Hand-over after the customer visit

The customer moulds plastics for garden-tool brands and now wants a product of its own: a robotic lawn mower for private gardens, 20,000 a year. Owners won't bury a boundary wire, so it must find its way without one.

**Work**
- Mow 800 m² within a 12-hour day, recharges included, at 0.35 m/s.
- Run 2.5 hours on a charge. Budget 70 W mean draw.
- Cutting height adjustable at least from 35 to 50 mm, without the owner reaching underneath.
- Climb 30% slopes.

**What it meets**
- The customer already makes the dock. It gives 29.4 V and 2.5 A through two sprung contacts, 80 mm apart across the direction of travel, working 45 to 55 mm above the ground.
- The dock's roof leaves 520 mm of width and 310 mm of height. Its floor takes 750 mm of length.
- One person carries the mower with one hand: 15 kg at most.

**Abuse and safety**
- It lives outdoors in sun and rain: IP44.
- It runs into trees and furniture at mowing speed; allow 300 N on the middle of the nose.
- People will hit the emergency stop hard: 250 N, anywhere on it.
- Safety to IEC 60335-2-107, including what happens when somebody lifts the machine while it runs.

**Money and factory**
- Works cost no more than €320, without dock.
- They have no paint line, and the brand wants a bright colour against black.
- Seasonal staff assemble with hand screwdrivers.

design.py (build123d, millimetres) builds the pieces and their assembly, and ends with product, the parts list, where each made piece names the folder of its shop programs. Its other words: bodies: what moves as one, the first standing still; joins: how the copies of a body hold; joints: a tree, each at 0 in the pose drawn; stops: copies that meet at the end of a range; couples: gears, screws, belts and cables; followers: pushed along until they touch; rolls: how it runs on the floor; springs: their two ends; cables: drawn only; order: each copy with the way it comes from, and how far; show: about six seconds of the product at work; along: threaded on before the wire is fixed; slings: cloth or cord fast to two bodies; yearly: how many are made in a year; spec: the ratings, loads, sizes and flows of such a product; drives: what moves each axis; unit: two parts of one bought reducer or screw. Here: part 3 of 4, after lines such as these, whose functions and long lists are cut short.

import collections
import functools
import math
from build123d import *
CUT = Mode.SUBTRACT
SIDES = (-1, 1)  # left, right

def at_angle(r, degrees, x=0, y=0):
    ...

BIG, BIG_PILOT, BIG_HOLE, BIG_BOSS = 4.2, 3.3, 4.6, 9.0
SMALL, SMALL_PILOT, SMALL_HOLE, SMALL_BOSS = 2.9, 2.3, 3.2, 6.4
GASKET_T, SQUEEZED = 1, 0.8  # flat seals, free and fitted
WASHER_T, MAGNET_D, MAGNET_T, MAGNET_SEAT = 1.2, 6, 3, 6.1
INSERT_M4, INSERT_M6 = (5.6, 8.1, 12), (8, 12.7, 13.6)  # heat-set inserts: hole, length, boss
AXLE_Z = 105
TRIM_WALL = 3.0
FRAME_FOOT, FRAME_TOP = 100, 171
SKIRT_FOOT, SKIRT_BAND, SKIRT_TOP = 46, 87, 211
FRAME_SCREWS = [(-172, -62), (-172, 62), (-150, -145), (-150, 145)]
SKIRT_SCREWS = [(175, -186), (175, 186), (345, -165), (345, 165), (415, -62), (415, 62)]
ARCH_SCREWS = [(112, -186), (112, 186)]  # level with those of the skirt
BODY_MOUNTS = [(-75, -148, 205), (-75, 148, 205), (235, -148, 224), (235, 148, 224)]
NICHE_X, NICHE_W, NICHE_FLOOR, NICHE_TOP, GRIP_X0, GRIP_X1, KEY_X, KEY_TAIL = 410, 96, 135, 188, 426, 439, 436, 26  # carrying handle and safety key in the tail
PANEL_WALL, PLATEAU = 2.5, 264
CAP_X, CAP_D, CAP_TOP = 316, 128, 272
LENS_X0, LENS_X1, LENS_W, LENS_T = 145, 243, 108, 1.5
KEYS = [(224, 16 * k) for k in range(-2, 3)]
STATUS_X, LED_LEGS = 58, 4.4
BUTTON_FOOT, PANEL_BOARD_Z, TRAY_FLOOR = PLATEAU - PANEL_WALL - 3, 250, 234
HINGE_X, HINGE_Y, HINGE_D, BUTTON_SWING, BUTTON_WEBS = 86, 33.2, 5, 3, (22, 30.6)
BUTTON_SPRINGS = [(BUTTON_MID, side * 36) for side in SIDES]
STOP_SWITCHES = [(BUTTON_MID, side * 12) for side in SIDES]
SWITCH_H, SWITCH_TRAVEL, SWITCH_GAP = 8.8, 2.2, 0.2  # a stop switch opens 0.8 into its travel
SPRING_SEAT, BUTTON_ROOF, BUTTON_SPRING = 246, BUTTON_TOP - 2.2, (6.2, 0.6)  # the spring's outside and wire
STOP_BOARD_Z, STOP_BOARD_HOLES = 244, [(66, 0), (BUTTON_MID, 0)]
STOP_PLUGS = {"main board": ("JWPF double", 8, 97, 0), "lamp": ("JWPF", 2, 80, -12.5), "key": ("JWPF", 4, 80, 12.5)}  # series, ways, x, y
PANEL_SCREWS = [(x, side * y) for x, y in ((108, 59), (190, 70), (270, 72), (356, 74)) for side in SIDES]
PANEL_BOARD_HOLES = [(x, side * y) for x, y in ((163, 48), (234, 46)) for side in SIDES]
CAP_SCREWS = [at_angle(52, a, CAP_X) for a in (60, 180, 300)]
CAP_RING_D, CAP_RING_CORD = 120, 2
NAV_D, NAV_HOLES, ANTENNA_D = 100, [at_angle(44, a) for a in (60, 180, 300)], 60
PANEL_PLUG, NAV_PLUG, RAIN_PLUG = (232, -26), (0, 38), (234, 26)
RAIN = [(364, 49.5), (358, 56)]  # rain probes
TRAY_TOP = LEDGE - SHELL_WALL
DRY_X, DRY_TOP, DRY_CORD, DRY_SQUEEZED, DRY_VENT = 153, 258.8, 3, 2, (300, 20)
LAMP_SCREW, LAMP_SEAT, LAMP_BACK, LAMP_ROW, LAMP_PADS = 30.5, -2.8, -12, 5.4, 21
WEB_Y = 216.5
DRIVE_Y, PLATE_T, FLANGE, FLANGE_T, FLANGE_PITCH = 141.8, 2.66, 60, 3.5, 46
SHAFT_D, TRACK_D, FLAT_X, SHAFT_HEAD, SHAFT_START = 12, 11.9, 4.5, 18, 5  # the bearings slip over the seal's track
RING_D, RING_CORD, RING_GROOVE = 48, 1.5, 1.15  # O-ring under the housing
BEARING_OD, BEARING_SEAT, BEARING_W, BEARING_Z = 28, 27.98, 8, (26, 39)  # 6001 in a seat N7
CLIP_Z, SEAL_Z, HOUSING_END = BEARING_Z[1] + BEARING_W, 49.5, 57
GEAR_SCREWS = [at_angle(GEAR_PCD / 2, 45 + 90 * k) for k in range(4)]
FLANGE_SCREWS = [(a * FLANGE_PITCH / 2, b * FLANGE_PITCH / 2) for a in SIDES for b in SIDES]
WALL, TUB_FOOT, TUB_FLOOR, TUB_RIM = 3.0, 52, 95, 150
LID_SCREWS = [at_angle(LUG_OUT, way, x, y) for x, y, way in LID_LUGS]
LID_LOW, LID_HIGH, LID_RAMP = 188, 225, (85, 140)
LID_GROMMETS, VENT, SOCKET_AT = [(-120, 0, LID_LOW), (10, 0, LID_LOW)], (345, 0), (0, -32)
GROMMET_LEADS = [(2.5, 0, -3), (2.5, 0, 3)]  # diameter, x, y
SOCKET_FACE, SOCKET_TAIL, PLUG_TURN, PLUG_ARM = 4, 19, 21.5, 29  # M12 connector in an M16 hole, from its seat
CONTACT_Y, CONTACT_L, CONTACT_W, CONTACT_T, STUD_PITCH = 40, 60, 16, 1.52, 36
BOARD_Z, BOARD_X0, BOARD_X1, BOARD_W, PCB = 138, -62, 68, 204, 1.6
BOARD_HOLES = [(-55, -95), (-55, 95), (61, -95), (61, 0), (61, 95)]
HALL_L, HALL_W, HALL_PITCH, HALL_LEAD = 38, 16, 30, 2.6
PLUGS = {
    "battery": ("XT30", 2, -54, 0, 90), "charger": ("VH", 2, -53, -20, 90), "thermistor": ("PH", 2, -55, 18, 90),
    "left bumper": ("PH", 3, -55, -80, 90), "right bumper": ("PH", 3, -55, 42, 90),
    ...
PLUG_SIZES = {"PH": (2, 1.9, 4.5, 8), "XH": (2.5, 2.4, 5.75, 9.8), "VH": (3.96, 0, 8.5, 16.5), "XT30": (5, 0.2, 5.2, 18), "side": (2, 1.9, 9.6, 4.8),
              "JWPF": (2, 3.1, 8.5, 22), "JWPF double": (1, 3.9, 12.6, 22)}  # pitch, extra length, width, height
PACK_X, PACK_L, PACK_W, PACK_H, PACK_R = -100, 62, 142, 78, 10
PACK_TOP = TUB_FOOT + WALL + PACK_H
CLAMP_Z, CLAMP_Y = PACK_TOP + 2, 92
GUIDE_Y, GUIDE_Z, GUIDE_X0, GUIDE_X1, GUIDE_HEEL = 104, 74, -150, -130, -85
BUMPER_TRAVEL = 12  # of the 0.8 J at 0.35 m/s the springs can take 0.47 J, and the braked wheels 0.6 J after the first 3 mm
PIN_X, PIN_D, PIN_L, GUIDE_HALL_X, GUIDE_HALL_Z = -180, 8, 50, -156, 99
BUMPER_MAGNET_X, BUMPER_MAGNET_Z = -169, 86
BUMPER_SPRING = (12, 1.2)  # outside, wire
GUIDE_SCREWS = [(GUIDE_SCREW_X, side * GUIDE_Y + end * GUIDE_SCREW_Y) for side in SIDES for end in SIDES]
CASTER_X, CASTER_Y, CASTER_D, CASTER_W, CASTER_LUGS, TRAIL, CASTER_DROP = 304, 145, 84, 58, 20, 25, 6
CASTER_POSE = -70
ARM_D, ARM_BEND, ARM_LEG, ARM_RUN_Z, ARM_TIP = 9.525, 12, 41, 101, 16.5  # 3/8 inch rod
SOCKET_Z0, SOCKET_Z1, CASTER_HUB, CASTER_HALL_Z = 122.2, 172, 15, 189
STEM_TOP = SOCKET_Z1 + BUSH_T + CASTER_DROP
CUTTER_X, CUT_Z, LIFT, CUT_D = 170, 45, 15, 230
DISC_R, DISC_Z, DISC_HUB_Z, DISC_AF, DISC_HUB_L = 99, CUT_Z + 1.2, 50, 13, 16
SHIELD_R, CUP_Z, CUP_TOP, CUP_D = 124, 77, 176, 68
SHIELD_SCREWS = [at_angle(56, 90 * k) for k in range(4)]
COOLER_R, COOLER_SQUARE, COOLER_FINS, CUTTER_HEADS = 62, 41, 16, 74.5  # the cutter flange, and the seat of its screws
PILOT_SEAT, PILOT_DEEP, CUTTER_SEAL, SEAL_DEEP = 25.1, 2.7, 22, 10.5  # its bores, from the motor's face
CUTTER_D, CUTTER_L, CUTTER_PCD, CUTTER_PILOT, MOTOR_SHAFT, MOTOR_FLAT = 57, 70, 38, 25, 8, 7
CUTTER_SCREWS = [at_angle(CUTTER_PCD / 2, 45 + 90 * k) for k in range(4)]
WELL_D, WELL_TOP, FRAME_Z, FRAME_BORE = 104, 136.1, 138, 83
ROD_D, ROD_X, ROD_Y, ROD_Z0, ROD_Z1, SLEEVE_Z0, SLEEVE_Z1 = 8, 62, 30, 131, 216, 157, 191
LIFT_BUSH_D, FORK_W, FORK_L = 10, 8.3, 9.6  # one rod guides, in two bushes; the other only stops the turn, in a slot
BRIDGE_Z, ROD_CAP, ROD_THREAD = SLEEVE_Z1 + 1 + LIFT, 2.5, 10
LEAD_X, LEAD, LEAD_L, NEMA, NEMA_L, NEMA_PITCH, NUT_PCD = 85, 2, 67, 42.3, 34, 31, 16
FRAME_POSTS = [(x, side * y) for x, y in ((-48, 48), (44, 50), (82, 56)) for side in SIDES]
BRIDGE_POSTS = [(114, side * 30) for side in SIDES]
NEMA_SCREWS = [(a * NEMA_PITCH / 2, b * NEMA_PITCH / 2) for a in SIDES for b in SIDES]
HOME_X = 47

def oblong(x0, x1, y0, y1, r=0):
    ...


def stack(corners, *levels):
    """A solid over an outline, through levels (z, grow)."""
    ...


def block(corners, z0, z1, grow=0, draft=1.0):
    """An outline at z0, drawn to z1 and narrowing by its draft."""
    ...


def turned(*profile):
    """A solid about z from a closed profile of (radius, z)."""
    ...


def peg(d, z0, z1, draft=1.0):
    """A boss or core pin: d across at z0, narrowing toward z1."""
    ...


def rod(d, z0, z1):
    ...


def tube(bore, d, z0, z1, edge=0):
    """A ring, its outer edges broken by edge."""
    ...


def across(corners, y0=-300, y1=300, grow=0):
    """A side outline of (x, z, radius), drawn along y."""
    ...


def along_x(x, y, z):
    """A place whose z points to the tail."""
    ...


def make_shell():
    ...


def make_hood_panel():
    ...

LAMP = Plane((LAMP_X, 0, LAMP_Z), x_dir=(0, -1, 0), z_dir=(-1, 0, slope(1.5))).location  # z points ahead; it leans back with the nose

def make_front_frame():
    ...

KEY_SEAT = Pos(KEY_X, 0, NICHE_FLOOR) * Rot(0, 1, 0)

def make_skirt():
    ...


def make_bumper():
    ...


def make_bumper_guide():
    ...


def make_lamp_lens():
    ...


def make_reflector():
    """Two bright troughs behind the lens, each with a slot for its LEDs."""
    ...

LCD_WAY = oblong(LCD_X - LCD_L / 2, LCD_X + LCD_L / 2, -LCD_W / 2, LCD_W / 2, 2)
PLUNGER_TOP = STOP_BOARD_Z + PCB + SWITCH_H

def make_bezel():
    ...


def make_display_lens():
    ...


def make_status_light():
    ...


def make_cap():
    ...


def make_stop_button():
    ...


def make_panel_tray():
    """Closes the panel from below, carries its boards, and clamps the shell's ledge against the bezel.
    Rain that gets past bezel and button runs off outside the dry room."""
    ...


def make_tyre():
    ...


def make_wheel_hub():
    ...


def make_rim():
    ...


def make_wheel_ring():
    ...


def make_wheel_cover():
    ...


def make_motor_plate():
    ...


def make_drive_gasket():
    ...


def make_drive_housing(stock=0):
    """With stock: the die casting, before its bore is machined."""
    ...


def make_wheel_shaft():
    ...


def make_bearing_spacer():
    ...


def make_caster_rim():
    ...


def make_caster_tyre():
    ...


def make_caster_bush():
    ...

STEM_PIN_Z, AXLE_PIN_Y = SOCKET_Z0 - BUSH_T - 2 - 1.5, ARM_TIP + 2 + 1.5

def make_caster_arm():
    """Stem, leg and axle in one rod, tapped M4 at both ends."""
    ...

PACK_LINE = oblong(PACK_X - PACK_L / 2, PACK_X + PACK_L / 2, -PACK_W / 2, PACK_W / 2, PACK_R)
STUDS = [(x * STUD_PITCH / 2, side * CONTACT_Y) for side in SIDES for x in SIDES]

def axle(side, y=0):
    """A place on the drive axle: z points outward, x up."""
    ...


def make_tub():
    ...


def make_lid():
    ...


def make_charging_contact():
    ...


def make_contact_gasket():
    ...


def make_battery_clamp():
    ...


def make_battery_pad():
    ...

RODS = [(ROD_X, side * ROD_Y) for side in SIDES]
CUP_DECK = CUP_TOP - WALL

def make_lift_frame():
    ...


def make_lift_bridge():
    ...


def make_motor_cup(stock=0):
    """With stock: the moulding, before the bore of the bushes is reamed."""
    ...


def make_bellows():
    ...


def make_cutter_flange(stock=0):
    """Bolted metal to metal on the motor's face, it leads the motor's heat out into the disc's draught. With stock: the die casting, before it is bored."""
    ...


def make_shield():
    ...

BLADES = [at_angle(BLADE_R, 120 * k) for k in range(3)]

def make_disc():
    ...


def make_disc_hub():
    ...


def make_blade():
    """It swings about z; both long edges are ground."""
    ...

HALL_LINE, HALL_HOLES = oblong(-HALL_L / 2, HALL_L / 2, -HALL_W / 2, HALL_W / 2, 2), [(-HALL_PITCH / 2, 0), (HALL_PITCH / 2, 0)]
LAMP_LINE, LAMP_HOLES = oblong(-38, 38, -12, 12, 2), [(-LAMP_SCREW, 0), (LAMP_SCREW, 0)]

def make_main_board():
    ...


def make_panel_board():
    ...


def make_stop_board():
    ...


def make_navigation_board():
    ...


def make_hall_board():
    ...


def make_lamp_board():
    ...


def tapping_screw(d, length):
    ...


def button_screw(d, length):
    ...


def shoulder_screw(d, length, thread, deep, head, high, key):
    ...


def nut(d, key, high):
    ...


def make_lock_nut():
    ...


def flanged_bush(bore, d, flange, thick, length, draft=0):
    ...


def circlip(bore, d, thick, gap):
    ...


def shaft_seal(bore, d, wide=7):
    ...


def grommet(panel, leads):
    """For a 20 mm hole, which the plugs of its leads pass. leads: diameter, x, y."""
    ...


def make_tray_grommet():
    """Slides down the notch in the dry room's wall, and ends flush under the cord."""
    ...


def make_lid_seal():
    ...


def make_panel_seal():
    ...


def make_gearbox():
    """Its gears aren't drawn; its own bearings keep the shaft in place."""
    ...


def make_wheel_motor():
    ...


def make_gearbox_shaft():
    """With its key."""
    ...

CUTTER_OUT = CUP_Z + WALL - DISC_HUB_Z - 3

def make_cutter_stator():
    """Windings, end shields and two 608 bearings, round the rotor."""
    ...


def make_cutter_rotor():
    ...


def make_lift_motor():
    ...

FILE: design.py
def make_guide_rod():
    with BuildPart() as guide:
        add(tube(4, ROD_D, ROD_Z0, ROD_Z1, 0.4))
        add(rod(4, ROD_Z0 + ROD_THREAD, ROD_Z1 - ROD_THREAD))
    return guide.part


def make_lead_nut():
    with BuildPart() as lead_nut:
        add([tube(8, 22, -3.5, 0), tube(8, 10.2, 0, 11.5)])
        with PolarLocations(NUT_PCD / 2, 4):
            add(rod(3, 0, -3.5), mode=CUT)
    return lead_nut.part


def make_battery_pack():
    return stack(PACK_LINE, (PACK_TOP - PACK_H, -1), (PACK_TOP - PACK_H + 1, 0), (PACK_TOP - 1, 0), (PACK_TOP, -1))


def make_ring_terminal():
    with BuildPart() as terminal:
        add([rod(8.5, 0, 0.8), block(oblong(0, 9, -2, 2), 0, 0.8, draft=0), along_x(0, 0, 2.45) * rod(4.9, 7.8, 18.3)])
        add(rod(4.3, 0, 0.8), mode=CUT)
    return terminal.part


def make_key_switch():
    """Its flange bears on the panel at z = 0."""
    with BuildPart() as switch:
        add([rod(19, 0, 14), rod(17, 14, KEY_TAIL), peg(23, 0, -2.5, 20)])
        add(block(oblong(-3.1, 3.1, -1.1, 1.1), -2.5, 12, draft=0), mode=CUT)
    return switch.part


def make_safety_key():
    return block(oblong(-3, 3, -1, 1), 12, -6, draft=0).fuse(across(oblong(-11, 11, -24, -5, 5), -2.5, 2.5))


def make_vent():
    return turned((0, -10), (5.4, -10), (6, -9.2), (6, 0), (8.5, 0), (8.5, 4), (7, 5.5), (0, 5.5))


def make_body_socket():
    with BuildPart() as body:
        add([rod(16, 4 - SOCKET_TAIL, 0), rod(20, 0, SOCKET_FACE), rod(8.4, -SOCKET_TAIL, 4 - SOCKET_TAIL)])
        add(tube(8.4, 12, SOCKET_FACE - 9, SOCKET_FACE), mode=CUT)
    return body.part


def make_body_plug():
    """As screwed into its socket; the leads leave toward the nose."""
    with BuildPart() as body:
        add([tube(8.7, 12, SOCKET_FACE - 8.5, SOCKET_FACE), rod(20, SOCKET_FACE, SOCKET_FACE + 5.5), rod(19, SOCKET_FACE + 5.5, PLUG_TURN + 9.5)])
        add(along_x(0, 0, PLUG_TURN) * rod(16, -PLUG_ARM, 0))
    return body.part


def make_stop_switch():
    """Stands on its board at z = 0, the plunger on the z axis."""
    return block(oblong(-5.15, 8.15, -2.65, 2.65), 0, 6.5, draft=0) - rod(2.1, 2.5, 6.5)


def make_display():
    with BuildPart() as display:
        add(block(LCD_WAY, 0, PLATEAU - PANEL_WALL - 1.4 - PANEL_BOARD_Z - PCB, grow=3, draft=0))
        add(block(LCD_WAY, 1, PLATEAU - LENS_T - 0.5 - PANEL_BOARD_Z - PCB, grow=-0.6, draft=0))
    return display.part


def make_antenna():
    return turned((0, 0), (ANTENNA_D / 2, 0), (ANTENNA_D / 2, 4), (22, 4), (22, 8), (0, 8))


def make_led():
    return turned((0, -LED_LEGS), (0.8, -LED_LEGS), (0.8, 0), (1.9, 0), (1.9, 1), (1.5, 1), (1.5, 3.7), (1, 4.8), (0, 5.2))


def make_rain_probe():
    """Pressed in from below up to its collar at z = 0, with its lead crimped on."""
    return turned((0, -7), (1, -7), (1, -1), (2.3, -1), (2.3, 0), (1.5, 0), (1.5, 2.8), (1.1, 3.3), (0, 3.5))


def coil(outer, wire, length):
    return tube(outer - 2 * wire, outer, 0, length)


def heat_insert(d, hole, length, _):
    """As set: its knurls, 0.7 larger, have melted into the wall of its hole"""
    return tube(d, hole, -length, 0)


def make_bumper_spring():
    return coil(*BUMPER_SPRING, GUIDE_X0 - PIN_X)


def make_button_spring():
    return coil(*BUTTON_SPRING, BUTTON_ROOF - SPRING_SEAT)


def plug_name(kind, ways):
    return f"{kind} plug {ways} way"


def plug(kind, ways):
    """A keyed header with its plug in it, standing on the board; its pins lie along x."""
    pitch, extra, wide, high = PLUG_SIZES[kind]
    half = (ways * pitch + extra) / 2
    with BuildPart() as body:
        add(block(oblong(-half, half, -wide / 2, wide / 2), 0, high, draft=0))
        add(block(oblong(-half + 1.6, half - 1.6, -wide / 2, 0.6 - wide / 2), 0.3 * high, high, draft=0), mode=CUT)
    return body.part


def make_inner_ring():
    r = SHAFT_D / 2
    return turned((r, 0.3), (r + 0.3, 0), (8.55, 0), (8.55, BEARING_W), (r + 0.3, BEARING_W), (r, BEARING_W - 0.3))


# ================================================================ where the pieces go
OVER = Rot(180, 0, 0)
CUTTER = Pos(CUTTER_X, 0)
MOTOR_FACE = CUTTER * Pos(0, 0, CUP_Z + WALL) * OVER
DRIVES, WHEELS = [axle(side, DRIVE_Y) for side in SIDES], [axle(side, WEB_Y) for side in SIDES]
SOCKETS = [Pos(CASTER_X, side * CASTER_Y) for side in SIDES]
CASTERS = [at * Rot(0, 0, CASTER_POSE) for at in SOCKETS]
ROLLERS = [at * Pos(TRAIL, 0, CASTER_D / 2) * Rot(90, 0, 0) for at in CASTERS]
PINS = [along_x(PIN_X, side * GUIDE_Y, GUIDE_Z) for side in SIDES]
BUMPER_MAGNETS = [along_x(BUMPER_MAGNET_X, side * GUIDE_Y, BUMPER_MAGNET_Z) for side in SIDES]
PIVOTS = [CUTTER * Pos(x, y) * Rot(0, 0, 120 * k) for k, (x, y) in enumerate(BLADES)]
NAVIGATION = Pos(CAP_X, 0, PANEL_BOARD_Z + PCB) * OVER
LAMP_BOARD = LAMP * Pos(0, 0, LAMP_BACK - PCB)
# Hall boards lie with their sensor down: bumper left and right, casters left and right, lift
HALLS = [Pos(GUIDE_HALL_X, side * GUIDE_Y, GUIDE_HALL_Z + PCB) * Rot(0, 0, 90) * OVER for side in SIDES]
HALLS += [at * Pos(0, 0, CASTER_HALL_Z + PCB) * OVER for at in SOCKETS] + [CUTTER * Pos(HOME_X, 0, BRIDGE_Z + WALL + 3 + PCB) * Rot(0, 0, 90) * OVER]
LIVE_STUDS, SPARE_STUDS, TERMINAL_Z = STUDS[0::2], STUDS[1::2], TUB_FOOT + WALL + 4  # a terminal lies between two nuts, so no plastic carries its contact force
BODY_SOCKET = Pos(*SOCKET_AT, LID_LOW + SQUEEZED)
HALL_PLUGS = [at * Pos(0, -HALL_LEAD) * OVER for at in HALLS[:4]]  # the lift's board is inside the tub, and has its lead soldered in

if __name__ == "__main__":
    big_13, big_16 = tapping_screw(BIG, 13), tapping_screw(BIG, 16)
    small_9, small_13 = tapping_screw(SMALL, 9.5), tapping_screw(SMALL, 13)
    m3_6, m4_10, m4_12, m6_16 = button_screw(3, 6), button_screw(4, 10), button_screw(4, 12), button_screw(6, 16)
    wide_washer, m10_washer, magnet, spring_pin = tube(4.3, 16, 0, WASHER_T), tube(10.5, 20, 0, 2), rod(MAGNET_D, 0, MAGNET_T), tube(1.8, 3, -8, 8, 0.2)
    caster_bush, lift_bush = make_caster_bush(), flanged_bush(ROD_D + 0.06, LIFT_BUSH_D + 0.04, 15, 1, 7.5)
    inner_ring, outer_ring, guide_rod = make_inner_ring(), tube(17.7, BEARING_OD, 0, BEARING_W, 0.3), make_guide_rod()
    rim, tyre, wheel_cover, wheel_ring, wheel_hub = make_rim(), make_tyre(), make_wheel_cover(), make_wheel_ring(), make_wheel_hub()
    drive_housing, wheel_shaft, motor_plate, drive_gasket = make_drive_housing(), make_wheel_shaft(), make_motor_plate(), make_drive_gasket()
    caster_arm, caster_rim, caster_tyre, bumper_guide = make_caster_arm(), make_caster_rim(), make_caster_tyre(), make_bumper_guide()
    contact, stop_plugs = make_charging_contact(), {name: Pos(x, y, STOP_BOARD_Z) * OVER * plug(kind, ways) for name, (kind, ways, x, y) in STOP_PLUGS.items()}
    hall_board, blade, bumper_spring, button_spring, bearing_spacer = make_hall_board(), make_blade(), make_bumper_spring(), make_button_spring(), make_bearing_spacer()
    plugs = lambda *series: [Pos(x, y, BOARD_Z + PCB) * Rot(0, 0, turn) * plug(*series) for *its, x, y, turn in PLUGS.values() if tuple(its) == series]
    floor, panel_top, stop_top = TUB_FOOT + WALL, PANEL_BOARD_Z + PCB, STOP_BOARD_Z + PCB
    assembly = Compound(children=[
        make_tub(),  # Tub-1
        make_lid_seal(),  # Lid seal-1
        make_lid(),  # Lid-1
        *[Pos(x, y, TUB_RIM + WALL) * big_13 for x, y in LID_SCREWS],  # Lid screw
        *[Pos(*at) * grommet(WALL, GROMMET_LEADS) for at in LID_GROMMETS],  # Lid grommet
        BODY_SOCKET * make_body_socket(),  # Body socket-1
        BODY_SOCKET * tube(16, 20, -GASKET_T, 0),  # Body socket seal-1
        Pos(*SOCKET_AT, LID_LOW - WALL - 3) * nut(16, 19, 3),  # Body socket nut-1
        BODY_SOCKET * make_body_plug(),  # Body plug-1
        Pos(*VENT, LID_HIGH + SQUEEZED) * make_vent(),  # Vent-1
        Pos(*VENT, LID_HIGH + SQUEEZED) * tube(12, 17, -GASKET_T, 0),  # Vent seal-1
        Pos(*VENT, LID_HIGH - WALL - 5) * nut(12, 15, 5),  # Vent nut-1
        *[Pos(0, side * CONTACT_Y, TUB_FOOT - SQUEEZED - CONTACT_T) * contact for side in SIDES],  # Charging contact
        *[Pos(0, side * CONTACT_Y, TUB_FOOT - SQUEEZED) * make_contact_gasket() for side in SIDES],  # Contact gasket
        *[Pos(x, y, TUB_FOOT - SQUEEZED - CONTACT_T) * rod(4, 0, 16) for x, y in STUDS],  # Contact stud
        *[Pos(x, y, floor) * tube(4.3, 9, 0, 0.8) for x, y in STUDS],  # Contact washer
        *[Pos(x, y, floor + 0.8) * nut(4, 7, 3.2) for x, y in LIVE_STUDS],  # Contact nut
        *[Pos(x, y, TERMINAL_Z) * Rot(0, 0, 180) * make_ring_terminal() for x, y in LIVE_STUDS],  # Ring terminal
        *[Pos(x, y, z + 0.8) * make_lock_nut() for studs, z in ((LIVE_STUDS, TERMINAL_Z), (SPARE_STUDS, floor)) for x, y in studs],  # Contact lock nut
        Pos(0, 0, BOARD_Z) * make_main_board(),  # Main board-1
        *[Pos(x, y, BOARD_Z + PCB) * big_13 for x, y in BOARD_HOLES],  # Main board screw
        *plugs("XT30", 2),  # XT30 plug 2 way
        *plugs("VH", 2),  # VH plug 2 way
        *plugs("VH", 3),  # VH plug 3 way
        *plugs("PH", 2),  # PH plug 2 way
        *plugs("PH", 3),  # PH plug 3 way
        *plugs("PH", 4),  # PH plug 4 way
        *plugs("PH", 5),  # PH plug 5 way
        *plugs("PH", 6),  # PH plug 6 way
        *plugs("PH", 8),  # PH plug 8 way
        *plugs("PH", 10),  # PH plug 10 way
        *plugs("XH", 3),  # XH plug 3 way
        *[at * hall_board for at in HALLS],  # Hall board
        *[at * Pos(x, y) * OVER * small_9 for at in HALLS for x, y in HALL_HOLES],  # Hall board screw
        *[at * plug("JWPF", 3) for at in HALL_PLUGS],  # Hall plug

        make_battery_pack(),  # Battery pack-1
        Pos(PACK_X, 0, CLAMP_Z) * make_battery_pad(),  # Battery pad-1
        Pos(PACK_X, 0, CLAMP_Z) * make_battery_clamp(),  # Battery clamp-1
        *[Pos(PACK_X, side * CLAMP_Y, CLAMP_Z + WALL) * big_13 for side in SIDES],  # Battery clamp screw

        *[at * make_wheel_motor() for at in DRIVES],  # Wheel motor
        *[at * make_gearbox() for at in DRIVES],  # Gearbox
        *[at * make_gearbox_shaft() for at in DRIVES],  # Gearbox shaft
        *[at * drive_gasket for at in DRIVES],  # Drive gasket
        *[at * motor_plate for at in DRIVES],  # Motor plate

        *[at * Pos(x, y, PLATE_T) * m4_10 for at in DRIVES for x, y in GEAR_SCREWS],  # Gearbox screw
        *[at * wheel_shaft for at in DRIVES],  # Wheel shaft
        *[at * Pos(0, 0, PLATE_T + RING_GROOVE / 2) * Solid.make_torus((RING_D + RING_CORD) / 2, RING_CORD / 2) for at in DRIVES],  # Housing O-ring
        *[at * drive_housing for at in DRIVES],  # Drive housing
        *[at * Pos(0, 0, z) * outer_ring for at in DRIVES for z in BEARING_Z],  # Bearing outer ring
        *[at * Pos(0, 0, z) * inner_ring for at in DRIVES for z in BEARING_Z],  # Bearing inner ring
        *[at * bearing_spacer for at in DRIVES],  # Bearing spacer
        *[at * Pos(0, 0, CLIP_Z) * circlip(24, 29.4, 1.2, 5) for at in DRIVES],  # Bore circlip
        *[at * Pos(0, 0, CLIP_Z) * circlip(11.5, 15.6, 1, 2) for at in DRIVES],  # Shaft circlip
        *[at * Pos(0, 0, SEAL_Z) * shaft_seal(TRACK_D, BEARING_OD) for at in DRIVES],  # Wheel shaft seal
        *[at * Pos(x, y, PLATE_T + FLANGE_T) * big_16 for at in DRIVES for x, y in FLANGE_SCREWS],  # Drive screw
        *[at * wheel_hub for at in WHEELS],  # Wheel hub
        *[at * rim for at in WHEELS],  # Rim
        *[at * tyre for at in WHEELS],  # Tyre
        *[at * tube(6.4, 25, 0, 1.5) for at in WHEELS],  # Hub washer
        *[at * Pos(0, 0, 1.5) * m6_16 for at in WHEELS],  # Hub screw
        *[at * wheel_cover for at in WHEELS],  # Wheel cover
        *[at * wheel_ring for at in WHEELS],  # Wheel ring

        *[at * end * caster_bush for at in SOCKETS for end in (Pos(0, 0, SOCKET_Z1), Pos(0, 0, SOCKET_Z0) * OVER)],  # Swivel bush
        *[at * caster_arm for at in CASTERS],  # Caster arm
        *[at * along_x(*hole) * spring_pin for at in CASTERS for hole in ((0, 0, STEM_PIN_Z), (TRAIL, AXLE_PIN_Y, CASTER_D / 2))],  # Caster pin
        *[at * Pos(0, 0, STEM_PIN_Z + 1.5) * m10_washer for at in CASTERS],  # Stem washer
        *[at * Pos(0, 0, STEM_TOP) * wide_washer for at in CASTERS],  # Stem stop washer
        *[at * Pos(0, 0, STEM_TOP + WASHER_T) * tube(4.2, 10, 0, MAGNET_T) for at in CASTERS],  # Stem magnet
        *[at * Pos(0, 0, STEM_TOP + WASHER_T + MAGNET_T) * m4_12 for at in CASTERS],  # Stem screw
        *[at * Pos(0, 0, -ARM_TIP - 2) * m10_washer for at in ROLLERS],  # Axle washer
        *[at * caster_rim for at in ROLLERS],  # Caster rim
        *[at * caster_tyre for at in ROLLERS],  # Caster tyre
        *[at * end * Pos(0, 0, CASTER_HUB) * caster_bush for at in ROLLERS for end in (Pos(), OVER)],  # Caster wheel bush
        *[at * Pos(0, 0, ARM_TIP) * wide_washer for at in ROLLERS],  # Axle end washer
        *[at * Pos(0, 0, ARM_TIP + WASHER_T) * m4_10 for at in ROLLERS],  # Axle screw

        CUTTER * make_bellows(),  # Bellows-1
        CUTTER * make_lift_frame(),  # Lift frame-1
        *[CUTTER * Pos(x, y, FRAME_Z + WALL) * big_13 for x, y in FRAME_POSTS],  # Lift frame screw
        CUTTER * Pos(LEAD_X, 0, FRAME_Z) * make_lift_motor(),  # Lift motor-1
        CUTTER * Pos(LEAD_X, 0, FRAME_Z) * rod(8, -24, LEAD_L),  # Lead screw-1
        CUTTER * Pos(LEAD_X, 0, CUP_DECK) * make_lead_nut(),  # Lead nut-1
        *[CUTTER * Pos(LEAD_X + x, y, FRAME_Z + WALL) * m3_6 for x, y in NEMA_SCREWS],  # Lift motor screw
        *[CUTTER * Pos(LEAD_X, side * NUT_PCD / 2, CUP_TOP) * m3_6 for side in SIDES],  # Lead nut screw
        *[CUTTER * Pos(x, y) * guide_rod for x, y in RODS],  # Guide rod
        *[CUTTER * Pos(x, y) * end * m4_10 for end in (Pos(0, 0, ROD_Z0 - ROD_CAP) * OVER, Pos(0, 0, ROD_Z1 + ROD_CAP)) for x, y in RODS],  # Guide rod screw
        CUTTER * make_lift_bridge(),  # Lift bridge-1
        *[CUTTER * Pos(x, y, BRIDGE_Z + WALL) * big_13 for x, y in BRIDGE_POSTS],  # Lift bridge screw
        CUTTER * make_motor_cup(),  # Motor cup-1
        *[CUTTER * Pos(*RODS[0]) * end * lift_bush for end in (Pos(0, 0, SLEEVE_Z1), Pos(0, 0, SLEEVE_Z0) * OVER)],  # Lift bush
        CUTTER * Pos(HOME_X, 0, SLEEVE_Z1 - MAGNET_T) * magnet,  # Home magnet-1
        MOTOR_FACE * make_cutter_stator(),  # Cutter stator-1
        MOTOR_FACE * make_cutter_rotor(),  # Cutter rotor-1
        CUTTER * make_cutter_flange(),  # Cutter flange-1
        CUTTER * make_shield(),  # Shield-1
        *[CUTTER * Pos(x, y, CUP_Z - 1.6) * big_13 for x, y in SHIELD_SCREWS],  # Shield screw
        CUTTER * Pos(0, 0, CUP_Z - 0.5) * OVER * shaft_seal(MOTOR_SHAFT, CUTTER_SEAL),  # Cutter shaft seal-1
        *[CUTTER * Pos(x, y, CUTTER_HEADS) * OVER * m4_12 for x, y in CUTTER_SCREWS],  # Cutter motor screw
        CUTTER * Pos(0, 0, DISC_HUB_Z) * OVER * make_disc_hub(),  # Disc hub-1
        CUTTER * make_disc(),  # Disc-1
        CUTTER * Pos(0, 0, DISC_HUB_Z) * OVER * wide_washer,  # Disc washer-1
        CUTTER * Pos(0, 0, DISC_HUB_Z - WASHER_T) * OVER * m4_12,  # Disc screw-1
        *[at * Pos(0, 0, DISC_Z) * OVER * heat_insert(4, *INSERT_M4) for at in PIVOTS],  # Blade insert
        *[at * Pos(0, 0, CUT_Z) * blade for at in PIVOTS],  # Blade
        *[at * Pos(0, 0, DISC_Z) * OVER * shoulder_screw(6, DISC_Z - CUT_Z, 4, 6, 10, 2.5, 2.5) for at in PIVOTS],  # Blade screw

        make_bumper(),  # Bumper-1
        *[at * heat_insert(6, *INSERT_M6) for at in PINS],  # Bumper insert
        *[at * tube(3.2, 10, 0, MAGNET_T) for at in BUMPER_MAGNETS],  # Bumper magnet
        *[at * Pos(0, 0, MAGNET_T) * small_13 for at in BUMPER_MAGNETS],  # Bumper magnet screw
        *[at * bumper_spring for at in PINS],  # Bumper spring
        *[at * shoulder_screw(PIN_D, PIN_L, 6, 11, 13, 5.5, 4) for at in PINS],  # Bumper pin
        *[Pos(0, side * GUIDE_Y) * bumper_guide for side in SIDES],  # Bumper guide
        *[Pos(x, y, TUB_FLOOR - WALL) * OVER * big_13 for x, y in GUIDE_SCREWS],  # Bumper guide screw

        make_shell(),  # Shell-1
        make_hood_panel(),  # Hood panel-1
        *[Pos(x, y, z - 3) * OVER * big_13 for x, y, z in BODY_MOUNTS],  # Body screw
        make_front_frame(),  # Front frame-1
        *[Pos(x, y, FRAME_TOP - TRIM_WALL) * OVER * big_13 for x, y in FRAME_SCREWS],  # Front frame screw
        *[Pos(x, y, SKIRT_TOP - 3) * OVER * big_13 for x, y in ARCH_SCREWS],  # Arch screw
        make_skirt(),  # Skirt-1
        *[Pos(x, y, SKIRT_TOP - TRIM_WALL) * OVER * big_13 for x, y in SKIRT_SCREWS],  # Skirt screw
        KEY_SEAT * OVER * make_key_switch(),  # Key switch-1
        KEY_SEAT * OVER * make_safety_key(),  # Safety key-1
        KEY_SEAT * Pos(0, 0, -TRIM_WALL) * OVER * nut(19, 22, 3),  # Key switch nut-1
        LAMP * make_lamp_lens(),  # Lamp lens-1
        LAMP * make_reflector(),  # Reflector-1
        LAMP_BOARD * make_lamp_board(),  # Lamp board-1
        *[LAMP_BOARD * Pos(x, y) * OVER * small_13 for x, y in LAMP_HOLES],  # Lamp screw

        make_bezel(),  # Bezel-1
        make_display_lens(),  # Display lens-1
        Pos(STATUS_X, 0) * make_status_light(),  # Status light-1
        Pos(STATUS_X, 0, stop_top + LED_LEGS) * make_led(),  # Status LED-1
        *[Pos(x, y, PLATEAU - PANEL_WALL) * make_rain_probe() for x, y in RAIN],  # Rain probe
        Pos(CAP_X, 0, PLATEAU + CAP_RING_CORD / 2) * Solid.make_torus((CAP_RING_D + CAP_RING_CORD) / 2, CAP_RING_CORD / 2),  # Cap O-ring-1
        Pos(CAP_X, 0) * make_cap(),  # Cap-1
        *[Pos(x, y, PLATEAU - PANEL_WALL - 2) * OVER * small_9 for x, y in CAP_SCREWS],  # Cap screw
        make_stop_button(),  # Stop button-1
        *[Pos(x, y, SPRING_SEAT) * button_spring for x, y in BUTTON_SPRINGS],  # Button spring
        make_panel_tray(),  # Panel tray-1
        make_panel_seal(),  # Panel seal-1
        make_tray_grommet(),  # Tray grommet-1
        Pos(*DRY_VENT, TRAY_FLOOR + PANEL_WALL) * rod(10, 0, 0.3),  # Panel vent-1
        *[Pos(x, y, TRAY_TOP - 6) * OVER * small_13 for x, y in PANEL_SCREWS],  # Panel screw
        Pos(0, 0, PANEL_BOARD_Z) * make_panel_board(),  # Panel board-1
        *[Pos(x, y, panel_top) * small_9 for x, y in PANEL_BOARD_HOLES],  # Panel board screw
        Pos(*PANEL_PLUG, PANEL_BOARD_Z) * Rot(0, 0, 90) * OVER * plug("side", 5),  # Panel plug-1
        Pos(*RAIN_PLUG, panel_top) * Rot(0, 0, 90) * plug("side", 2),  # Rain plug-1
        Pos(0, 0, panel_top) * make_display(),  # Display-1
        *[Pos(x, y) * rod(4.8, panel_top, PLATEAU - LENS_T) for x, y in KEYS],  # Touch electrode
        Pos(0, 0, STOP_BOARD_Z) * make_stop_board(),  # Stop board-1
        *[Pos(x, y, stop_top) * small_9 for x, y in STOP_BOARD_HOLES],  # Stop board screw
        stop_plugs["main board"],  # Stop plug-1
        stop_plugs["lamp"],  # Lamp plug-1
        stop_plugs["key"],  # Key plug-1
        *[Pos(x, y, stop_top) * make_stop_switch() for x, y in STOP_SWITCHES],  # Stop switch
        *[Pos(x, y) * rod(2, PLUNGER_TOP - 3.8, PLUNGER_TOP) for x, y in STOP_SWITCHES],  # Stop switch plunger
        NAVIGATION * make_navigation_board(),  # Navigation board-1
        *[NAVIGATION * Pos(x, y) * OVER * small_9 for x, y in NAV_HOLES],  # Navigation board screw
        NAVIGATION * Pos(*NAV_PLUG, PCB) * plug("side", 8),  # Navigation plug-1
        Pos(CAP_X, 0, panel_top) * make_antenna(),  # Antenna-1
    ])


# ================================================================ the product
def made(name, material, finish, **more):
    return {name: {"folder": name.lower().replace(" ", "_"), "material": material, "finish": finish, **more}}


def bought(what, *names, **more):
    return {name: {"bought": what, **more} for name in names}


def thread(male, d, pitch, z0, z1, x=0, y=0):
    return {"male": male, "d": d, "pitch": pitch, "from": [x, y, z0], "to": [x, y, z1]}


def each(name, count, first=1):
    return [f"{name}-{k}" for k in range(first, first + count)]


def share(k, **counts):
    return [copy for name, count in counts.items() for copy in each(name.replace("_", " "), count, (k - 1) * count + 1)]


def put(copies, way=None, travel=None, **more):
    copies = [copies] if isinstance(copies, str) else copies
    return {"put": copies, **({"from": list(way), "travel": travel} if way else {}), **more}


def group(name, way, travel, *inner):
    """Steps that build a group aside and then bring it in."""
    return [{"group": name, "steps": list(inner)}, put("@" + name, way, travel)]


ABOVE, BELOW, AHEAD, BEHIND = (0, 0, 1), (0, 0, -1), (-1, 0, 0), (1, 0, 0)
TRAILING, AXLE_OUT, AXLE_IN = ((*at_angle(1, CASTER_POSE + turn), 0) for turn in (0, -90, 90))  # of the casters
HANDS = [(1, "left", -1), (2, "right", 1)]
BLACK, STAINLESS = "#2a2a2e plastic", {"material": "stainless steel 304", "finish": "stainless steel"}
RUBBER, SPONGE = {"material": "rubber NBR", "finish": "black rubber"}, {"material": "foam", "finish": "black foam"}
EPDM = {"material": "rubber EPDM", "finish": "black rubber"}
NYLON, PLUG_AMPS = {"material": "PA6", "finish": "white plastic"}, {"PH": 2, "XH": 3, "VH": 10, "XT30": 30}
PLUG_COUNTS = collections.Counter((kind, ways) for kind, ways, *_ in PLUGS.values())
MAIN_PLUGS = [copy for series, count in PLUG_COUNTS.items() for copy in each(plug_name(*series), count)]
GEAR_MOTOR = "brushless planetary gear motor 42, 24 V 45 W, 60 to 1, 60 rpm, 5 N m, keyed 10 mm shaft, with Hall sensors"
CUTTER_MOTOR = "brushless motor 57 x 70, 24 V 100 W, 2800 rpm, 0.32 N m, with Hall sensors, a thermistor in its winding and two 608 bearings"
LIFT_MOTOR = "lead screw stepper motor NEMA 17, 1 A, 0.26 N m, Tr8 x 2 with its nut"
KEY_SWITCH = "sealed key switch 19 mm, 30 V 1 A, with its removable key"
STOP_SWITCH = "sealed long-stroke microswitch 13.3 x 5.3 x 6.5, normally closed, 30 V 1 A"

PIECES = {
    **made("Shell", "ASA", "#f57c14 plastic"),
    **made("Hood panel", "PC", "#f0700c plastic"),
    **made("Front frame", "PP", BLACK),
    **made("Skirt", "PP", BLACK),
    **made("Bumper", "PP", BLACK),
    **made("Bumper guide", "acetal (POM)", BLACK),
    **made("Bumper spring", "stainless steel 304", "stainless steel"),
    **made("Lamp lens", "PC", "clear"),
    **made("Reflector", "ABS", "white plastic"),
    **made("Bezel", "ASA", "#38383c plastic"),
    **made("Display lens", "PC", "clear"),
    **made("Status light", "PC", "white plastic"),
    **made("Cap", "ASA", "#38383c plastic"),
    **made("Stop button", "ASA", "#d8283c plastic"),
    **made("Button spring", "stainless steel 304", "stainless steel"),
    **made("Panel tray", "ABS", BLACK),
    **made("Tub", "PP-GF30", "#3c3e42 plastic"),
    **made("Lid", "PP-GF30", "#3c3e42 plastic"),
    **made("Charging contact", "brass C260", "nickel"),
    **made("Contact gasket", "rubber EPDM", "black rubber"),
    **made("Battery clamp", "PC-ABS V0", BLACK),
    **made("Battery pad", "foam", "black foam"),
    **made("Drive gasket", "rubber EPDM", "black rubber"),
    **made("Motor plate", "steel DC01", "zinc steel"),
    **made("Drive housing", "aluminium A380", "aluminium"),
    **made("Wheel shaft", "stainless steel 303", "stainless steel"),
    **made("Bearing spacer", "stainless steel 304", "stainless steel"),
    **made("Wheel hub", "zinc", "zinc"),
    **made("Rim", "PP-GF30", "#1c1c1e plastic"),
    **made("Tyre", "TPE", "black rubber"),
    **made("Wheel cover", "ASA", "#1c1c1e plastic"),
    **made("Wheel ring", "ASA", "#f58a14 plastic"),
    **made("Caster arm", "structural steel S355", "zinc steel"),
    **made("Caster rim", "PP", BLACK),
    **made("Caster tyre", "TPE", "black rubber"),
    **made("Swivel bush", "acetal (POM)", "grey plastic", folder="caster_bush"),
    **made("Caster wheel bush", "acetal (POM)", "grey plastic", folder="caster_bush"),
    **made("Bellows", "rubber EPDM", "black rubber"),
    **made("Lift frame", "PA6-GF30", BLACK),
    **made("Lift bridge", "PA6-GF30", BLACK),
    **made("Motor cup", "PA6-GF30", BLACK),
    **made("Cutter flange", "aluminium A380", "aluminium"),
    **made("Shield", "PP-GF30", BLACK),
    **made("Disc", "PA6-GF30", BLACK),
    **made("Disc hub", "zinc", "zinc"),
    **made("Blade", "stainless steel 420", "stainless steel"),
    # boards are varnished against damp, and those out in the wet (Hall, stop, lamp) are dipped in resin; neither coat is drawn
    **made("Main board", "FR4", "green"),
    **made("Panel board", "FR4", "green"),
    **made("Stop board", "FR4", "green"),
    **made("Navigation board", "FR4", "green"),
    **made("Hall board", "FR4", "green"),
    **made("Lamp board", "FR4", "white"),

    # every machine screw goes in with medium thread locker
    **bought("TAPPING 4.2x13", "Lid screw", "Main board screw", "Battery clamp screw", "Lift frame screw", "Lift bridge screw", "Bumper guide screw", "Body screw",
             "Front frame screw", "Arch screw", "Skirt screw", "Shield screw", **STAINLESS),
    **bought("TAPPING 4.2x16", "Drive screw", **STAINLESS),
    **bought("TAPPING 2.9x9.5", "Hall board screw", "Stop board screw", "Cap screw", "Panel board screw", "Navigation board screw", **STAINLESS),
    **bought("TAPPING 2.9x13", "Lamp screw", "Panel screw", "Bumper magnet screw", **STAINLESS),
    **bought("ISO7380 M3x6", "Lift motor screw", "Lead nut screw"),
    **bought("ISO7380 M4x10", "Gearbox screw", "Axle screw", "Guide rod screw", **STAINLESS),
    **bought("ISO7380 M4x12", "Stem screw", "Disc screw", **STAINLESS),
    **bought("sealing button head screw M4 x 12, with an O-ring under its head", "Cutter motor screw", threads=[thread(True, 4, 0.7, 0, -12)], **STAINLESS),
    **bought("ISO7380 M6x16", "Hub screw", **STAINLESS),
    **bought("ORING 48x1.5", "Housing O-ring", **RUBBER),
    **bought("ORING 120x2", "Cap O-ring", **EPDM),
    **bought("ISO4032 M4", "Contact nut"),
    **bought("ISO10511 M4", "Contact lock nut"),
    **bought("ISO7089 M4", "Contact washer"),
    **bought("ISO7089 M10", "Stem washer", "Axle washer"),
    **bought("STUD M4x16", "Contact stud"),
    **bought("heat-set insert M4, 8.1 long, for a 5.6 hole", "Blade insert", material="brass C360", finish="brass", threads=[thread(False, 4, 0.7, 0, -INSERT_M4[1])]),
    **bought("heat-set insert M6, 12.7 long, for an 8.0 hole", "Bumper insert", material="brass C360", finish="brass", threads=[thread(False, 6, 1, 0, -INSERT_M6[1])]),
    **bought("MAGNET 6x3", "Home magnet"),
    **bought("ball bearing 6001-2RS, 12 x 28 x 8, sealed", "Bearing outer ring", "Bearing inner ring", material="bearing steel 100Cr6", finish="steel"),
    **bought("LED 3", "Status LED"),
    **bought("penny washer 4.3 x 16 x 1.2", "Stem stop washer", "Axle end washer", "Disc washer", **STAINLESS),
    **bought("penny washer 6.4 x 25 x 1.5", "Hub washer", **STAINLESS),
    **bought("slotted spring pin ISO 8752 3 x 16", "Caster pin", flexible=True, **STAINLESS),
    **bought("shaft circlip DIN 471 12 x 1", "Shaft circlip", flexible=True, material="spring steel", finish="blackened steel"),
    **bought("bore circlip DIN 472 28 x 1.2", "Bore circlip", flexible=True, material="spring steel", finish="blackened steel"),
    **bought("shoulder screw 8 x 50, M6, ISO 7379", "Bumper pin", threads=[thread(True, 6, 1, 0, -11)], **STAINLESS),
    **bought("shoulder screw 6 x 1.2, M4, for mower blades, with locking patch", "Blade screw", threads=[thread(True, 4, 0.7, 0, -6)], **STAINLESS),
    **bought("hardened and ground shaft 8 h6 x 85, tapped M4 at both ends", "Guide rod", material="hardened shaft steel", finish="chrome",
             threads=[thread(False, 4, 0.7, ROD_Z0, ROD_Z0 + ROD_THREAD), thread(False, 4, 0.7, ROD_Z1, ROD_Z1 - ROD_THREAD)]),
    **bought("flanged composite bush 8 x 10 x 7.5, flange 15", "Lift bush", material="mild steel strip with sintered bronze and PTFE lining", finish="tin", grams=2.3),
    **bought("ring magnet 10 x 4.2 x 3, NdFeB", "Stem magnet", material="neodymium magnet", grams=1.5, finish="nickel"),
    **bought("ring magnet 10 x 3.2 x 3, NdFeB", "Bumper magnet", material="neodymium magnet", grams=1.6, finish="nickel"),
    **bought("shaft seal 12 x 28 x 7, NBR", "Wheel shaft seal", **RUBBER),
    **bought("shaft seal 8 x 22 x 7, NBR", "Cutter shaft seal", **RUBBER),
    **bought("sponge cord 4.5 mm, closed-cell EPDM, joined to a ring", "Lid seal", **SPONGE),
    **bought("sponge cord 3 mm, closed-cell EPDM, joined to a ring", "Panel seal", **SPONGE),
    # the harness comes with its grommets on, between the plugs
    **bought("slot grommet for a 2.8 mm wall, moulded onto two leads", "Tray grommet", flexible=True, **EPDM),
    **bought("grommet for a 20 mm hole, IP67, moulded onto two leads", "Lid grommet", flexible=True, **EPDM),
    **bought("circular connector M12 A, 17 pins, panel, front mount, IP67, 30 V, 1.5 A", "Body socket", material="brass C360", finish="nickel", grams=22,
             threads=[thread(True, 16, 1.5, 0, 4 - SOCKET_TAIL), thread(False, 12, 1, SOCKET_FACE, SOCKET_FACE - 9)]),
    **bought("circular cable plug M12 A, 17 pins, angled, moulded onto its leads, IP67, 30 V, 1.5 A", "Body plug", material="PA6", finish="black plastic", grams=23,
             threads=[thread(True, 12, 1, SOCKET_FACE, SOCKET_FACE - 8.5)]),
    **bought("flat sealing ring 16 x 20 x 1, EPDM", "Body socket seal", **EPDM),
    **bought("panel nut M16 x 1.5", "Body socket nut", material="brass C360", finish="nickel", threads=[thread(False, 16, 1.5, 0, 3)]),
    **bought("membrane vent M12 x 1.5, IP67", "Vent", material="PA6", finish="black plastic", threads=[thread(True, 12, 1.5, 0, -10)]),
    **bought("membrane vent 10 mm on a self-adhesive polyester carrier, IP67", "Panel vent", material="PET", finish="white plastic"),
    **bought("flat sealing ring 12 x 17 x 1, EPDM", "Vent seal", **EPDM),
    **bought("lock nut M12 x 1.5, polyamide", "Vent nut", material="PA6", finish="black plastic", threads=[thread(False, 12, 1.5, 0, 5)]),
    **bought(KEY_SWITCH, "Key switch", material="zinc", finish="chrome", grams=35, threads=[thread(True, 19, 1, 0, 14)]),
    **bought(KEY_SWITCH, "Safety key", material="ABS", finish="red plastic", grams=6),
    **bought("panel nut M19 x 1", "Key switch nut", material="brass C360", finish="nickel", threads=[thread(False, 19, 1, 0, 3)]),
    **bought("ring terminal M4, 1.5 mm2, insulated", "Ring terminal", material="copper", finish="tin"),
    **bought("lithium-ion battery pack 7S3P of 3.0 Ah 18650 cells, 25.2 V 9.0 Ah, in a sealed case, with protection board 20 A, balancer, thermistor and plugs", "Battery pack",
             material="PC-ABS V0", finish="black plastic", grams=1120),
    **bought(GEAR_MOTOR, "Wheel motor", material="steel C45", finish="black paint", grams=370),
    **bought(GEAR_MOTOR, "Gearbox", material="steel C45", finish="steel", grams=440, threads=[thread(False, 4, 0.7, 0, -8, x, y) for x, y in GEAR_SCREWS]),
    **bought(GEAR_MOTOR, "Gearbox shaft", material="alloy steel 42CrMo4", finish="steel", grams=26),
    **bought(CUTTER_MOTOR, "Cutter stator", material="steel C45", finish="black paint", grams=560, threads=[thread(False, 4, 0.7, 0, -8, x, y) for x, y in CUTTER_SCREWS]),
    **bought(CUTTER_MOTOR, "Cutter rotor", material="steel C45", finish="steel", grams=200, threads=[thread(False, 4, 0.7, CUTTER_OUT, CUTTER_OUT - 10)]),
    **bought(LIFT_MOTOR, "Lift motor", material="steel C45", finish="black paint", grams=220, threads=[thread(False, 3, 0.5, 0, -4.5, x, y) for x, y in NEMA_SCREWS]),
    **bought(LIFT_MOTOR, "Lead screw", grams=35, **STAINLESS),
    **bought(LIFT_MOTOR, "Lead nut", material="brass C360", finish="brass", grams=12, threads=[thread(False, 3, 0.5, 0, -3.5, 0, side * NUT_PCD / 2) for side in SIDES]),
    **bought(STOP_SWITCH, "Stop switch", material="PA6", finish="black plastic", grams=1),
    **bought(STOP_SWITCH, "Stop switch plunger", material="acetal (POM)", finish="red plastic"),
    **bought("graphic LCD module 128 x 64, 3.3 V, I2C, with backlight", "Display", material="glass", finish="#9a9ea2 plastic", grams=45),
    **bought("touch key electrode 4.8 x 11, conductive foam, solderable", "Touch electrode", material="foam", finish="light grey plastic", grams=0.2),
    **bought("ceramic patch antenna 60 mm, GNSS L1", "Antenna", material="glass", finish="#c8b48c plastic", grams=55),
    **bought("JWPF connector, 8 ways, waterproof: keyed header and plug, 3 A", "Stop plug", **NYLON),
    **bought("JWPF connector, 3 ways, waterproof: keyed header and plug, 3 A", "Hall plug", **NYLON),
    **bought("JWPF connector, 4 ways, waterproof: keyed header and plug, 3 A", "Key plug", **NYLON),
    **bought("JWPF connector, 2 ways, waterproof: keyed header and plug, 3 A", "Lamp plug", **NYLON),
    **bought("PH connector, 2 ways, side entry: keyed header and plug, 2 A", "Rain plug", **NYLON),
    **bought("PH connector, 5 ways, side entry: keyed header and plug, 2 A", "Panel plug", **NYLON),
    **bought("PH connector, 8 ways, side entry: keyed header and plug, 2 A", "Navigation plug", **NYLON),
    **{plug_name(kind, ways): {"bought": f"{kind} connector, {ways} ways: keyed header and plug, {PLUG_AMPS[kind]} A", **NYLON} for kind, ways in PLUG_COUNTS},
    **bought("contact pin 3 mm, knurled, with a collar and a crimp barrel", "Rain probe", **STAINLESS),
}

BODIES = {"chassis": ["Tub-1"]}
JOINS = [["Hood panel-1", "Shell-1", "glue"], ["Display lens-1", "Bezel-1", "glue"], ["Status light-1", "Bezel-1", "glue"], ["Panel vent-1", "Panel tray-1", "glue"],
         ["Battery pad-1", "Battery clamp-1", "glue"], ["Antenna-1", "Navigation board-1", "solder"], ["Navigation plug-1", "Navigation board-1", "solder"],
         ["Home magnet-1", "Motor cup-1", "glue"], ["Cutter shaft seal-1", "Cutter flange-1", "press"], ["Bellows-1", "Lift frame-1", "press"], ["Bellows-1", "Cutter flange-1", "press"]]
JOINS += [[copy, "Panel board-1", "solder"] for copy in each("Touch electrode", len(KEYS)) + ["Display-1", "Panel plug-1", "Rain plug-1"]]
JOINS += [[copy, "Stop board-1", "solder"] for copy in each("Stop switch", 2) + ["Status LED-1", "Stop plug-1", "Lamp plug-1", "Key plug-1"]]
JOINS += [[copy, "Main board-1", "solder"] for copy in MAIN_PLUGS] + [[f"Hall plug-{k}", f"Hall board-{k}", "solder"] for k in range(1, len(HALL_PLUGS) + 1)]
JOINS += [[copy, "Bezel-1", "press"] for copy in each("Rain probe", 2)] + [[copy, "Motor cup-1", "press"] for copy in each("Lift bush", 2)]
JOINS += [[copy, "Tub-1", "press"] for copy in each("Swivel bush", 4)]
JOINS += [[copy, "Bumper-1", "press"] for copy in each("Bumper insert", 2)] + [[copy, "Disc-1", "press"] for copy in each("Blade insert", 3)]
JOINTS = [
    {"name": "cutting height", "type": "slide", "on": "chassis", "moves": "carriage", "at": [CUTTER_X + ROD_X, 0, CUP_TOP], "axis": ABOVE, "range": [-LIFT, LIFT]},
    {"name": "lift screw", "type": "hinge", "on": "chassis", "moves": "lift screw", "at": [CUTTER_X + LEAD_X, 0, FRAME_Z], "axis": ABOVE},
    {"name": "cutting disc", "type": "hinge", "on": "carriage", "moves": "disc", "at": [CUTTER_X, 0, CUP_Z], "axis": ABOVE},
    *[{"name": f"blade {k}", "type": "hinge", "on": "disc", "moves": f"blade {k}", "at": [CUTTER_X + x, y, CUT_Z], "axis": ABOVE, "holds_by": "load"}
      for k, (x, y) in enumerate(BLADES, 1)],
    {"name": "bumper", "type": "slide", "on": "chassis", "moves": "bumper", "at": [GUIDE_X0, 0, GUIDE_Z], "axis": BEHIND, "range": [0, BUMPER_TRAVEL]},
    {"name": "stop button", "type": "hinge", "on": "chassis", "moves": "stop button", "at": [HINGE_X, -HINGE_Y, BUTTON_FOOT], "axis": [0, 1, 0], "range": [0, BUTTON_SWING]}]
STOPS = [{"joint": "cutting height", "at": -LIFT, "between": ["Lift bush-2", "Lift frame-1"]}, {"joint": "cutting height", "at": LIFT, "between": ["Lift bush-1", "Lift bridge-1"]},
         {"joint": "bumper", "at": 0, "between": ["Bumper pin-1", "Bumper guide-1"]}, {"joint": "bumper", "at": BUMPER_TRAVEL, "between": ["Bumper-1", "Bumper guide-1"]},
         {"joint": "stop button", "at": 0, "between": ["Stop button-1", "Bezel-1"]}, {"joint": "stop button", "at": BUTTON_SWING, "between": ["Stop button-1", "Panel tray-1"]}]
SPRINGS, FOLLOWERS, DRIVE_STEPS, CASTER_STEPS, WHEEL_STEPS = [], [], [], [], []
BODIES.update({
    "carriage": ["Motor cup-1", "Lead nut-1", "Home magnet-1", "Cutter stator-1", "Cutter flange-1", "Shield-1", "Cutter shaft seal-1", *each("Lift bush", 2),
                 *each("Lead nut screw", 2), *each("Cutter motor screw", 4), *each("Shield screw", 4)],
    "lift screw": ["Lead screw-1"],
    "disc": ["Cutter rotor-1", "Disc hub-1", "Disc-1", "Disc washer-1", "Disc screw-1", *each("Blade insert", 3), *each("Blade screw", 3)],
    **{f"blade {k}": [f"Blade-{k}"] for k in (1, 2, 3)},
    "bumper": ["Bumper-1", *each("Bumper insert", 2), *each("Bumper magnet", 2), *each("Bumper magnet screw", 2), *each("Bumper pin", 2)],
    "stop button": ["Stop button-1"]})

for k, hand, side in HANDS:
    out, back, y = (0, side, 0), (0, -side, 0), side * CASTER_Y
    outer, inner, wheel_bushes, pins = share(k, Bearing_outer_ring=2), share(k, Bearing_inner_ring=2), share(k, Caster_wheel_bush=2), share(k, Caster_pin=2)
    BODIES[f"{hand} wheel"] = share(k, Gearbox_shaft=1, Wheel_shaft=1, Bearing_inner_ring=2, Bearing_spacer=1, Shaft_circlip=1, Wheel_hub=1, Rim=1, Tyre=1,
                                    Hub_washer=1, Hub_screw=1, Wheel_cover=1, Wheel_ring=1)
    BODIES[f"{hand} caster"] = share(k, Caster_arm=1, Caster_pin=2, Stem_washer=1, Stem_stop_washer=1, Stem_magnet=1, Stem_screw=1, Axle_washer=1, Axle_end_washer=1, Axle_screw=1)
    BODIES[f"{hand} caster wheel"] = share(k, Caster_rim=1, Caster_tyre=1, Caster_wheel_bush=2)
    BODIES[f"{hand} stop plunger"] = [f"Stop switch plunger-{k}"]
    JOINS += [[copy, f"Drive housing-{k}", "press"] for copy in outer + [f"Wheel shaft seal-{k}"]] + [[copy, f"Wheel shaft-{k}", "press"] for copy in inner]
    JOINS += [[copy, f"Caster rim-{k}", "press"] for copy in wheel_bushes] + [[copy, f"Caster arm-{k}", "press"] for copy in pins]
    JOINS += [[copy, f"Charging contact-{k}", "press"] for copy in share(k, Contact_stud=2)]
    JOINS += [[f"Tyre-{k}", f"Rim-{k}", "overmould"], [f"Caster tyre-{k}", f"Caster rim-{k}", "overmould"], [f"Wheel cover-{k}", f"Rim-{k}", "snap"],
              [f"Wheel ring-{k}", f"Wheel cover-{k}", "weld"]]
    JOINTS += [
        {"name": f"{hand} wheel", "type": "hinge", "on": "chassis", "moves": f"{hand} wheel", "at": [0, side * WEB_Y, AXLE_Z], "axis": [0, -1, 0]},
        {"name": f"{hand} caster", "type": "turn-slide", "on": "chassis", "moves": f"{hand} caster", "at": [CASTER_X, y, SOCKET_Z0], "axis": BELOW,
         "range": {"slide": [0, CASTER_DROP]}, "lifted": True, "holds_by": "load"},
        {"name": f"{hand} caster wheel", "type": "hinge", "on": f"{hand} caster", "moves": f"{hand} caster wheel", "at": [*at_angle(TRAIL, CASTER_POSE, CASTER_X, y), CASTER_D / 2], "axis": AXLE_OUT},
        {"name": f"{hand} stop switch", "type": "slide", "on": "chassis", "moves": f"{hand} stop plunger", "at": [*STOP_SWITCHES[k - 1], PLUNGER_TOP], "axis": BELOW, "range": [0, SWITCH_TRAVEL]}]
    STOPS += [{"joint": f"{hand} caster.slide", "at": 0, "between": [f"Stem washer-{k}", f"Swivel bush-{2 * k}"]},
              {"joint": f"{hand} caster.slide", "at": CASTER_DROP, "between": [f"Stem stop washer-{k}", f"Swivel bush-{2 * k - 1}"]}]
    FOLLOWERS += [{"joint": f"{hand} stop switch", "between": [f"Stop switch plunger-{k}", "Stop button-1"], "toward": -1}]
    SPRINGS += [{"copy": f"Bumper spring-{k}", "from": ["bumper", [PIN_X, side * GUIDE_Y, GUIDE_Z]], "to": ["chassis", [GUIDE_X0, side * GUIDE_Y, GUIDE_Z]]},
                {"copy": f"Button spring-{k}", "from": ["chassis", [*BUTTON_SPRINGS[k - 1], SPRING_SEAT]], "to": ["stop button", [*BUTTON_SPRINGS[k - 1], BUTTON_ROOF]]}]
    # shaft, bearings and seal are pressed together on the bench; this cartridge slides onto the gearbox, and off it again
    DRIVE_STEPS += [
        *group(f"{hand} drive", out, 110,
               put(share(k, Wheel_motor=1, Gearbox=1, Gearbox_shaft=1)), put(f"Motor plate-{k}", out, 30), put(share(k, Gearbox_screw=4), out, 25),
               *group(f"{hand} bearing housing", out, 25,
                      put(f"Drive housing-{k}"), put([outer[0], inner[0]], out, 35), put(f"Wheel shaft-{k}", back, 75), put(f"Bearing spacer-{k}", out, 45),
                      put([outer[1], inner[1]], out, 40), put(f"Bore circlip-{k}", out, 30), put(f"Shaft circlip-{k}", out, 30), put(f"Wheel shaft seal-{k}", out, 30),
                      put(f"Housing O-ring-{k}", back, 5)),
               put(f"Drive gasket-{k}", back, 105)),
        put(share(k, Drive_screw=4), out, 70)]
    CASTER_STEPS += [
        *group(f"{hand} caster", BELOW, 90,
               put(f"Caster arm-{k}"), put(pins, TRAILING, 40), put(f"Stem washer-{k}", ABOVE, 65), put(f"Axle washer-{k}", AXLE_OUT, 40),
               *group(f"{hand} caster wheel", AXLE_OUT, 55,
                      put(f"Caster rim-{k}"), put(f"Caster tyre-{k}", in_place="poured"), put(wheel_bushes[0], AXLE_OUT, 25), put(wheel_bushes[1], AXLE_IN, 25)),
               put(f"Axle end washer-{k}", AXLE_OUT, 15), put(f"Axle screw-{k}", AXLE_OUT, 25)),
        put(f"Stem stop washer-{k}", ABOVE, 20), put(f"Stem magnet-{k}", ABOVE, 20), put(f"Stem screw-{k}", ABOVE, 25)]
    WHEEL_STEPS += [
        put(f"Wheel hub-{k}", out, 40), *group(f"{hand} wheel", out, 60, put(f"Rim-{k}"), put(f"Tyre-{k}", in_place="poured")),
        put(f"Hub washer-{k}", out, 20), put(f"Hub screw-{k}", out, 35), *group(f"{hand} wheel cover", out, 25, put(f"Wheel cover-{k}"), put(f"Wheel ring-{k}", out, 10))]


def hall_steps(*copies):
    return [step for k in copies for step in group(f"Hall sensor {k}", ABOVE, 10, put(f"Hall board-{k}"), put(f"Hall plug-{k}", ABOVE, 10))]


ORDER = [
    put("Tub-1"),
    put(["Swivel bush-1", "Swivel bush-3"], ABOVE, 30), put(["Swivel bush-2", "Swivel bush-4"], BELOW, 30),
    *[step for k, hand, _ in HANDS
      for step in group(f"{hand} contact", BELOW, 20, put(f"Charging contact-{k}"), put(share(k, Contact_stud=2), BELOW, 15), put(f"Contact gasket-{k}", ABOVE, 15))],

    *[put(each(name, count), ABOVE, 100) for name, count in (("Contact washer", 4), ("Contact nut", 2), ("Ring terminal", 2), ("Contact lock nut", 4))],
    put("Bellows-1", ABOVE, 80),
    *group("lift", ABOVE, 50,
           put("Lift frame-1"), put(["Lift motor-1", "Lead screw-1", "Lead nut-1"], BELOW, 85), put(each("Lift motor screw", 4), ABOVE, 70), put(each("Guide rod", 2), ABOVE, 85),
           put(each("Guide rod screw", 2), BELOW, 40)),
    put(each("Lift frame screw", len(FRAME_POSTS)), ABOVE, 80),
    *group("cup", ABOVE, 145,
           put("Motor cup-1"), put(["Lift bush-1", "Home magnet-1"], ABOVE, 10), put("Lift bush-2", BELOW, 10),
           put(["Cutter stator-1", "Cutter rotor-1"], ABOVE, 130)),
    put(each("Lead nut screw", 2), ABOVE, 45), put("Lift bridge-1", ABOVE, 15), put(each("Lift bridge screw", 2) + each("Guide rod screw", 2, 3), ABOVE, 25),
    *group("shield", BELOW, 30, put("Cutter flange-1"), put("Cutter shaft seal-1", ABOVE, 12), put("Shield-1", BELOW, 12), put(each("Shield screw", 4), ABOVE, 20)),
    put(each("Cutter motor screw", 4), BELOW, 45),
    *DRIVE_STEPS,
    put("Battery pack-1", ABOVE, 100),
    *group("battery clamp", ABOVE, 30, put("Battery clamp-1"), put("Battery pad-1", BELOW, 5)),
    put(each("Battery clamp screw", 2), ABOVE, 40),
    *group("main board", ABOVE, 20, put("Main board-1"), put(MAIN_PLUGS, ABOVE, 20)),
    put(each("Main board screw", len(BOARD_HOLES)), ABOVE, 30),
    *CASTER_STEPS,
    *hall_steps(3, 4), put("Hall board-5", ABOVE, 10), put(each("Hall board screw", 6, 5), ABOVE, 35),
    put("Lid seal-1", ABOVE, 75),
    # the lid comes with its leads, which are plugged into the main board before it closes; their outer ends go on the Hall boards later
    *group("lid", ABOVE, 75, put("Lid-1"), put(each("Lid grommet", 2), ABOVE, 15),
           *group("body socket", ABOVE, 25, put("Body socket-1"), put("Body socket seal-1", BELOW, 22)), put("Body socket nut-1", BELOW, 40),
           *group("vent", ABOVE, 15, put("Vent-1"), put("Vent seal-1", BELOW, 12)), put("Vent nut-1", BELOW, 75)),
    put(each("Lid screw", len(LID_SCREWS)), ABOVE, 90),
    *group("bumper", BELOW, 80,
           put("Bumper-1"), put(each("Bumper insert", 2) + each("Bumper magnet", 2), BEHIND, 40), put(each("Bumper magnet screw", 2), BEHIND, 30),
           put(each("Bumper spring", 2), BEHIND, 40), put(each("Bumper guide", 2), BEHIND, 30), put(each("Bumper pin", 2), BEHIND, 100),
           *hall_steps(1, 2), put(each("Hall board screw", 4), ABOVE, 35)),
    put(each("Bumper guide screw", 4), BELOW, 60),
    put("Body plug-1", ABOVE, 45),  # it hangs on the body's leads, and is screwed in while the body is held over the chassis
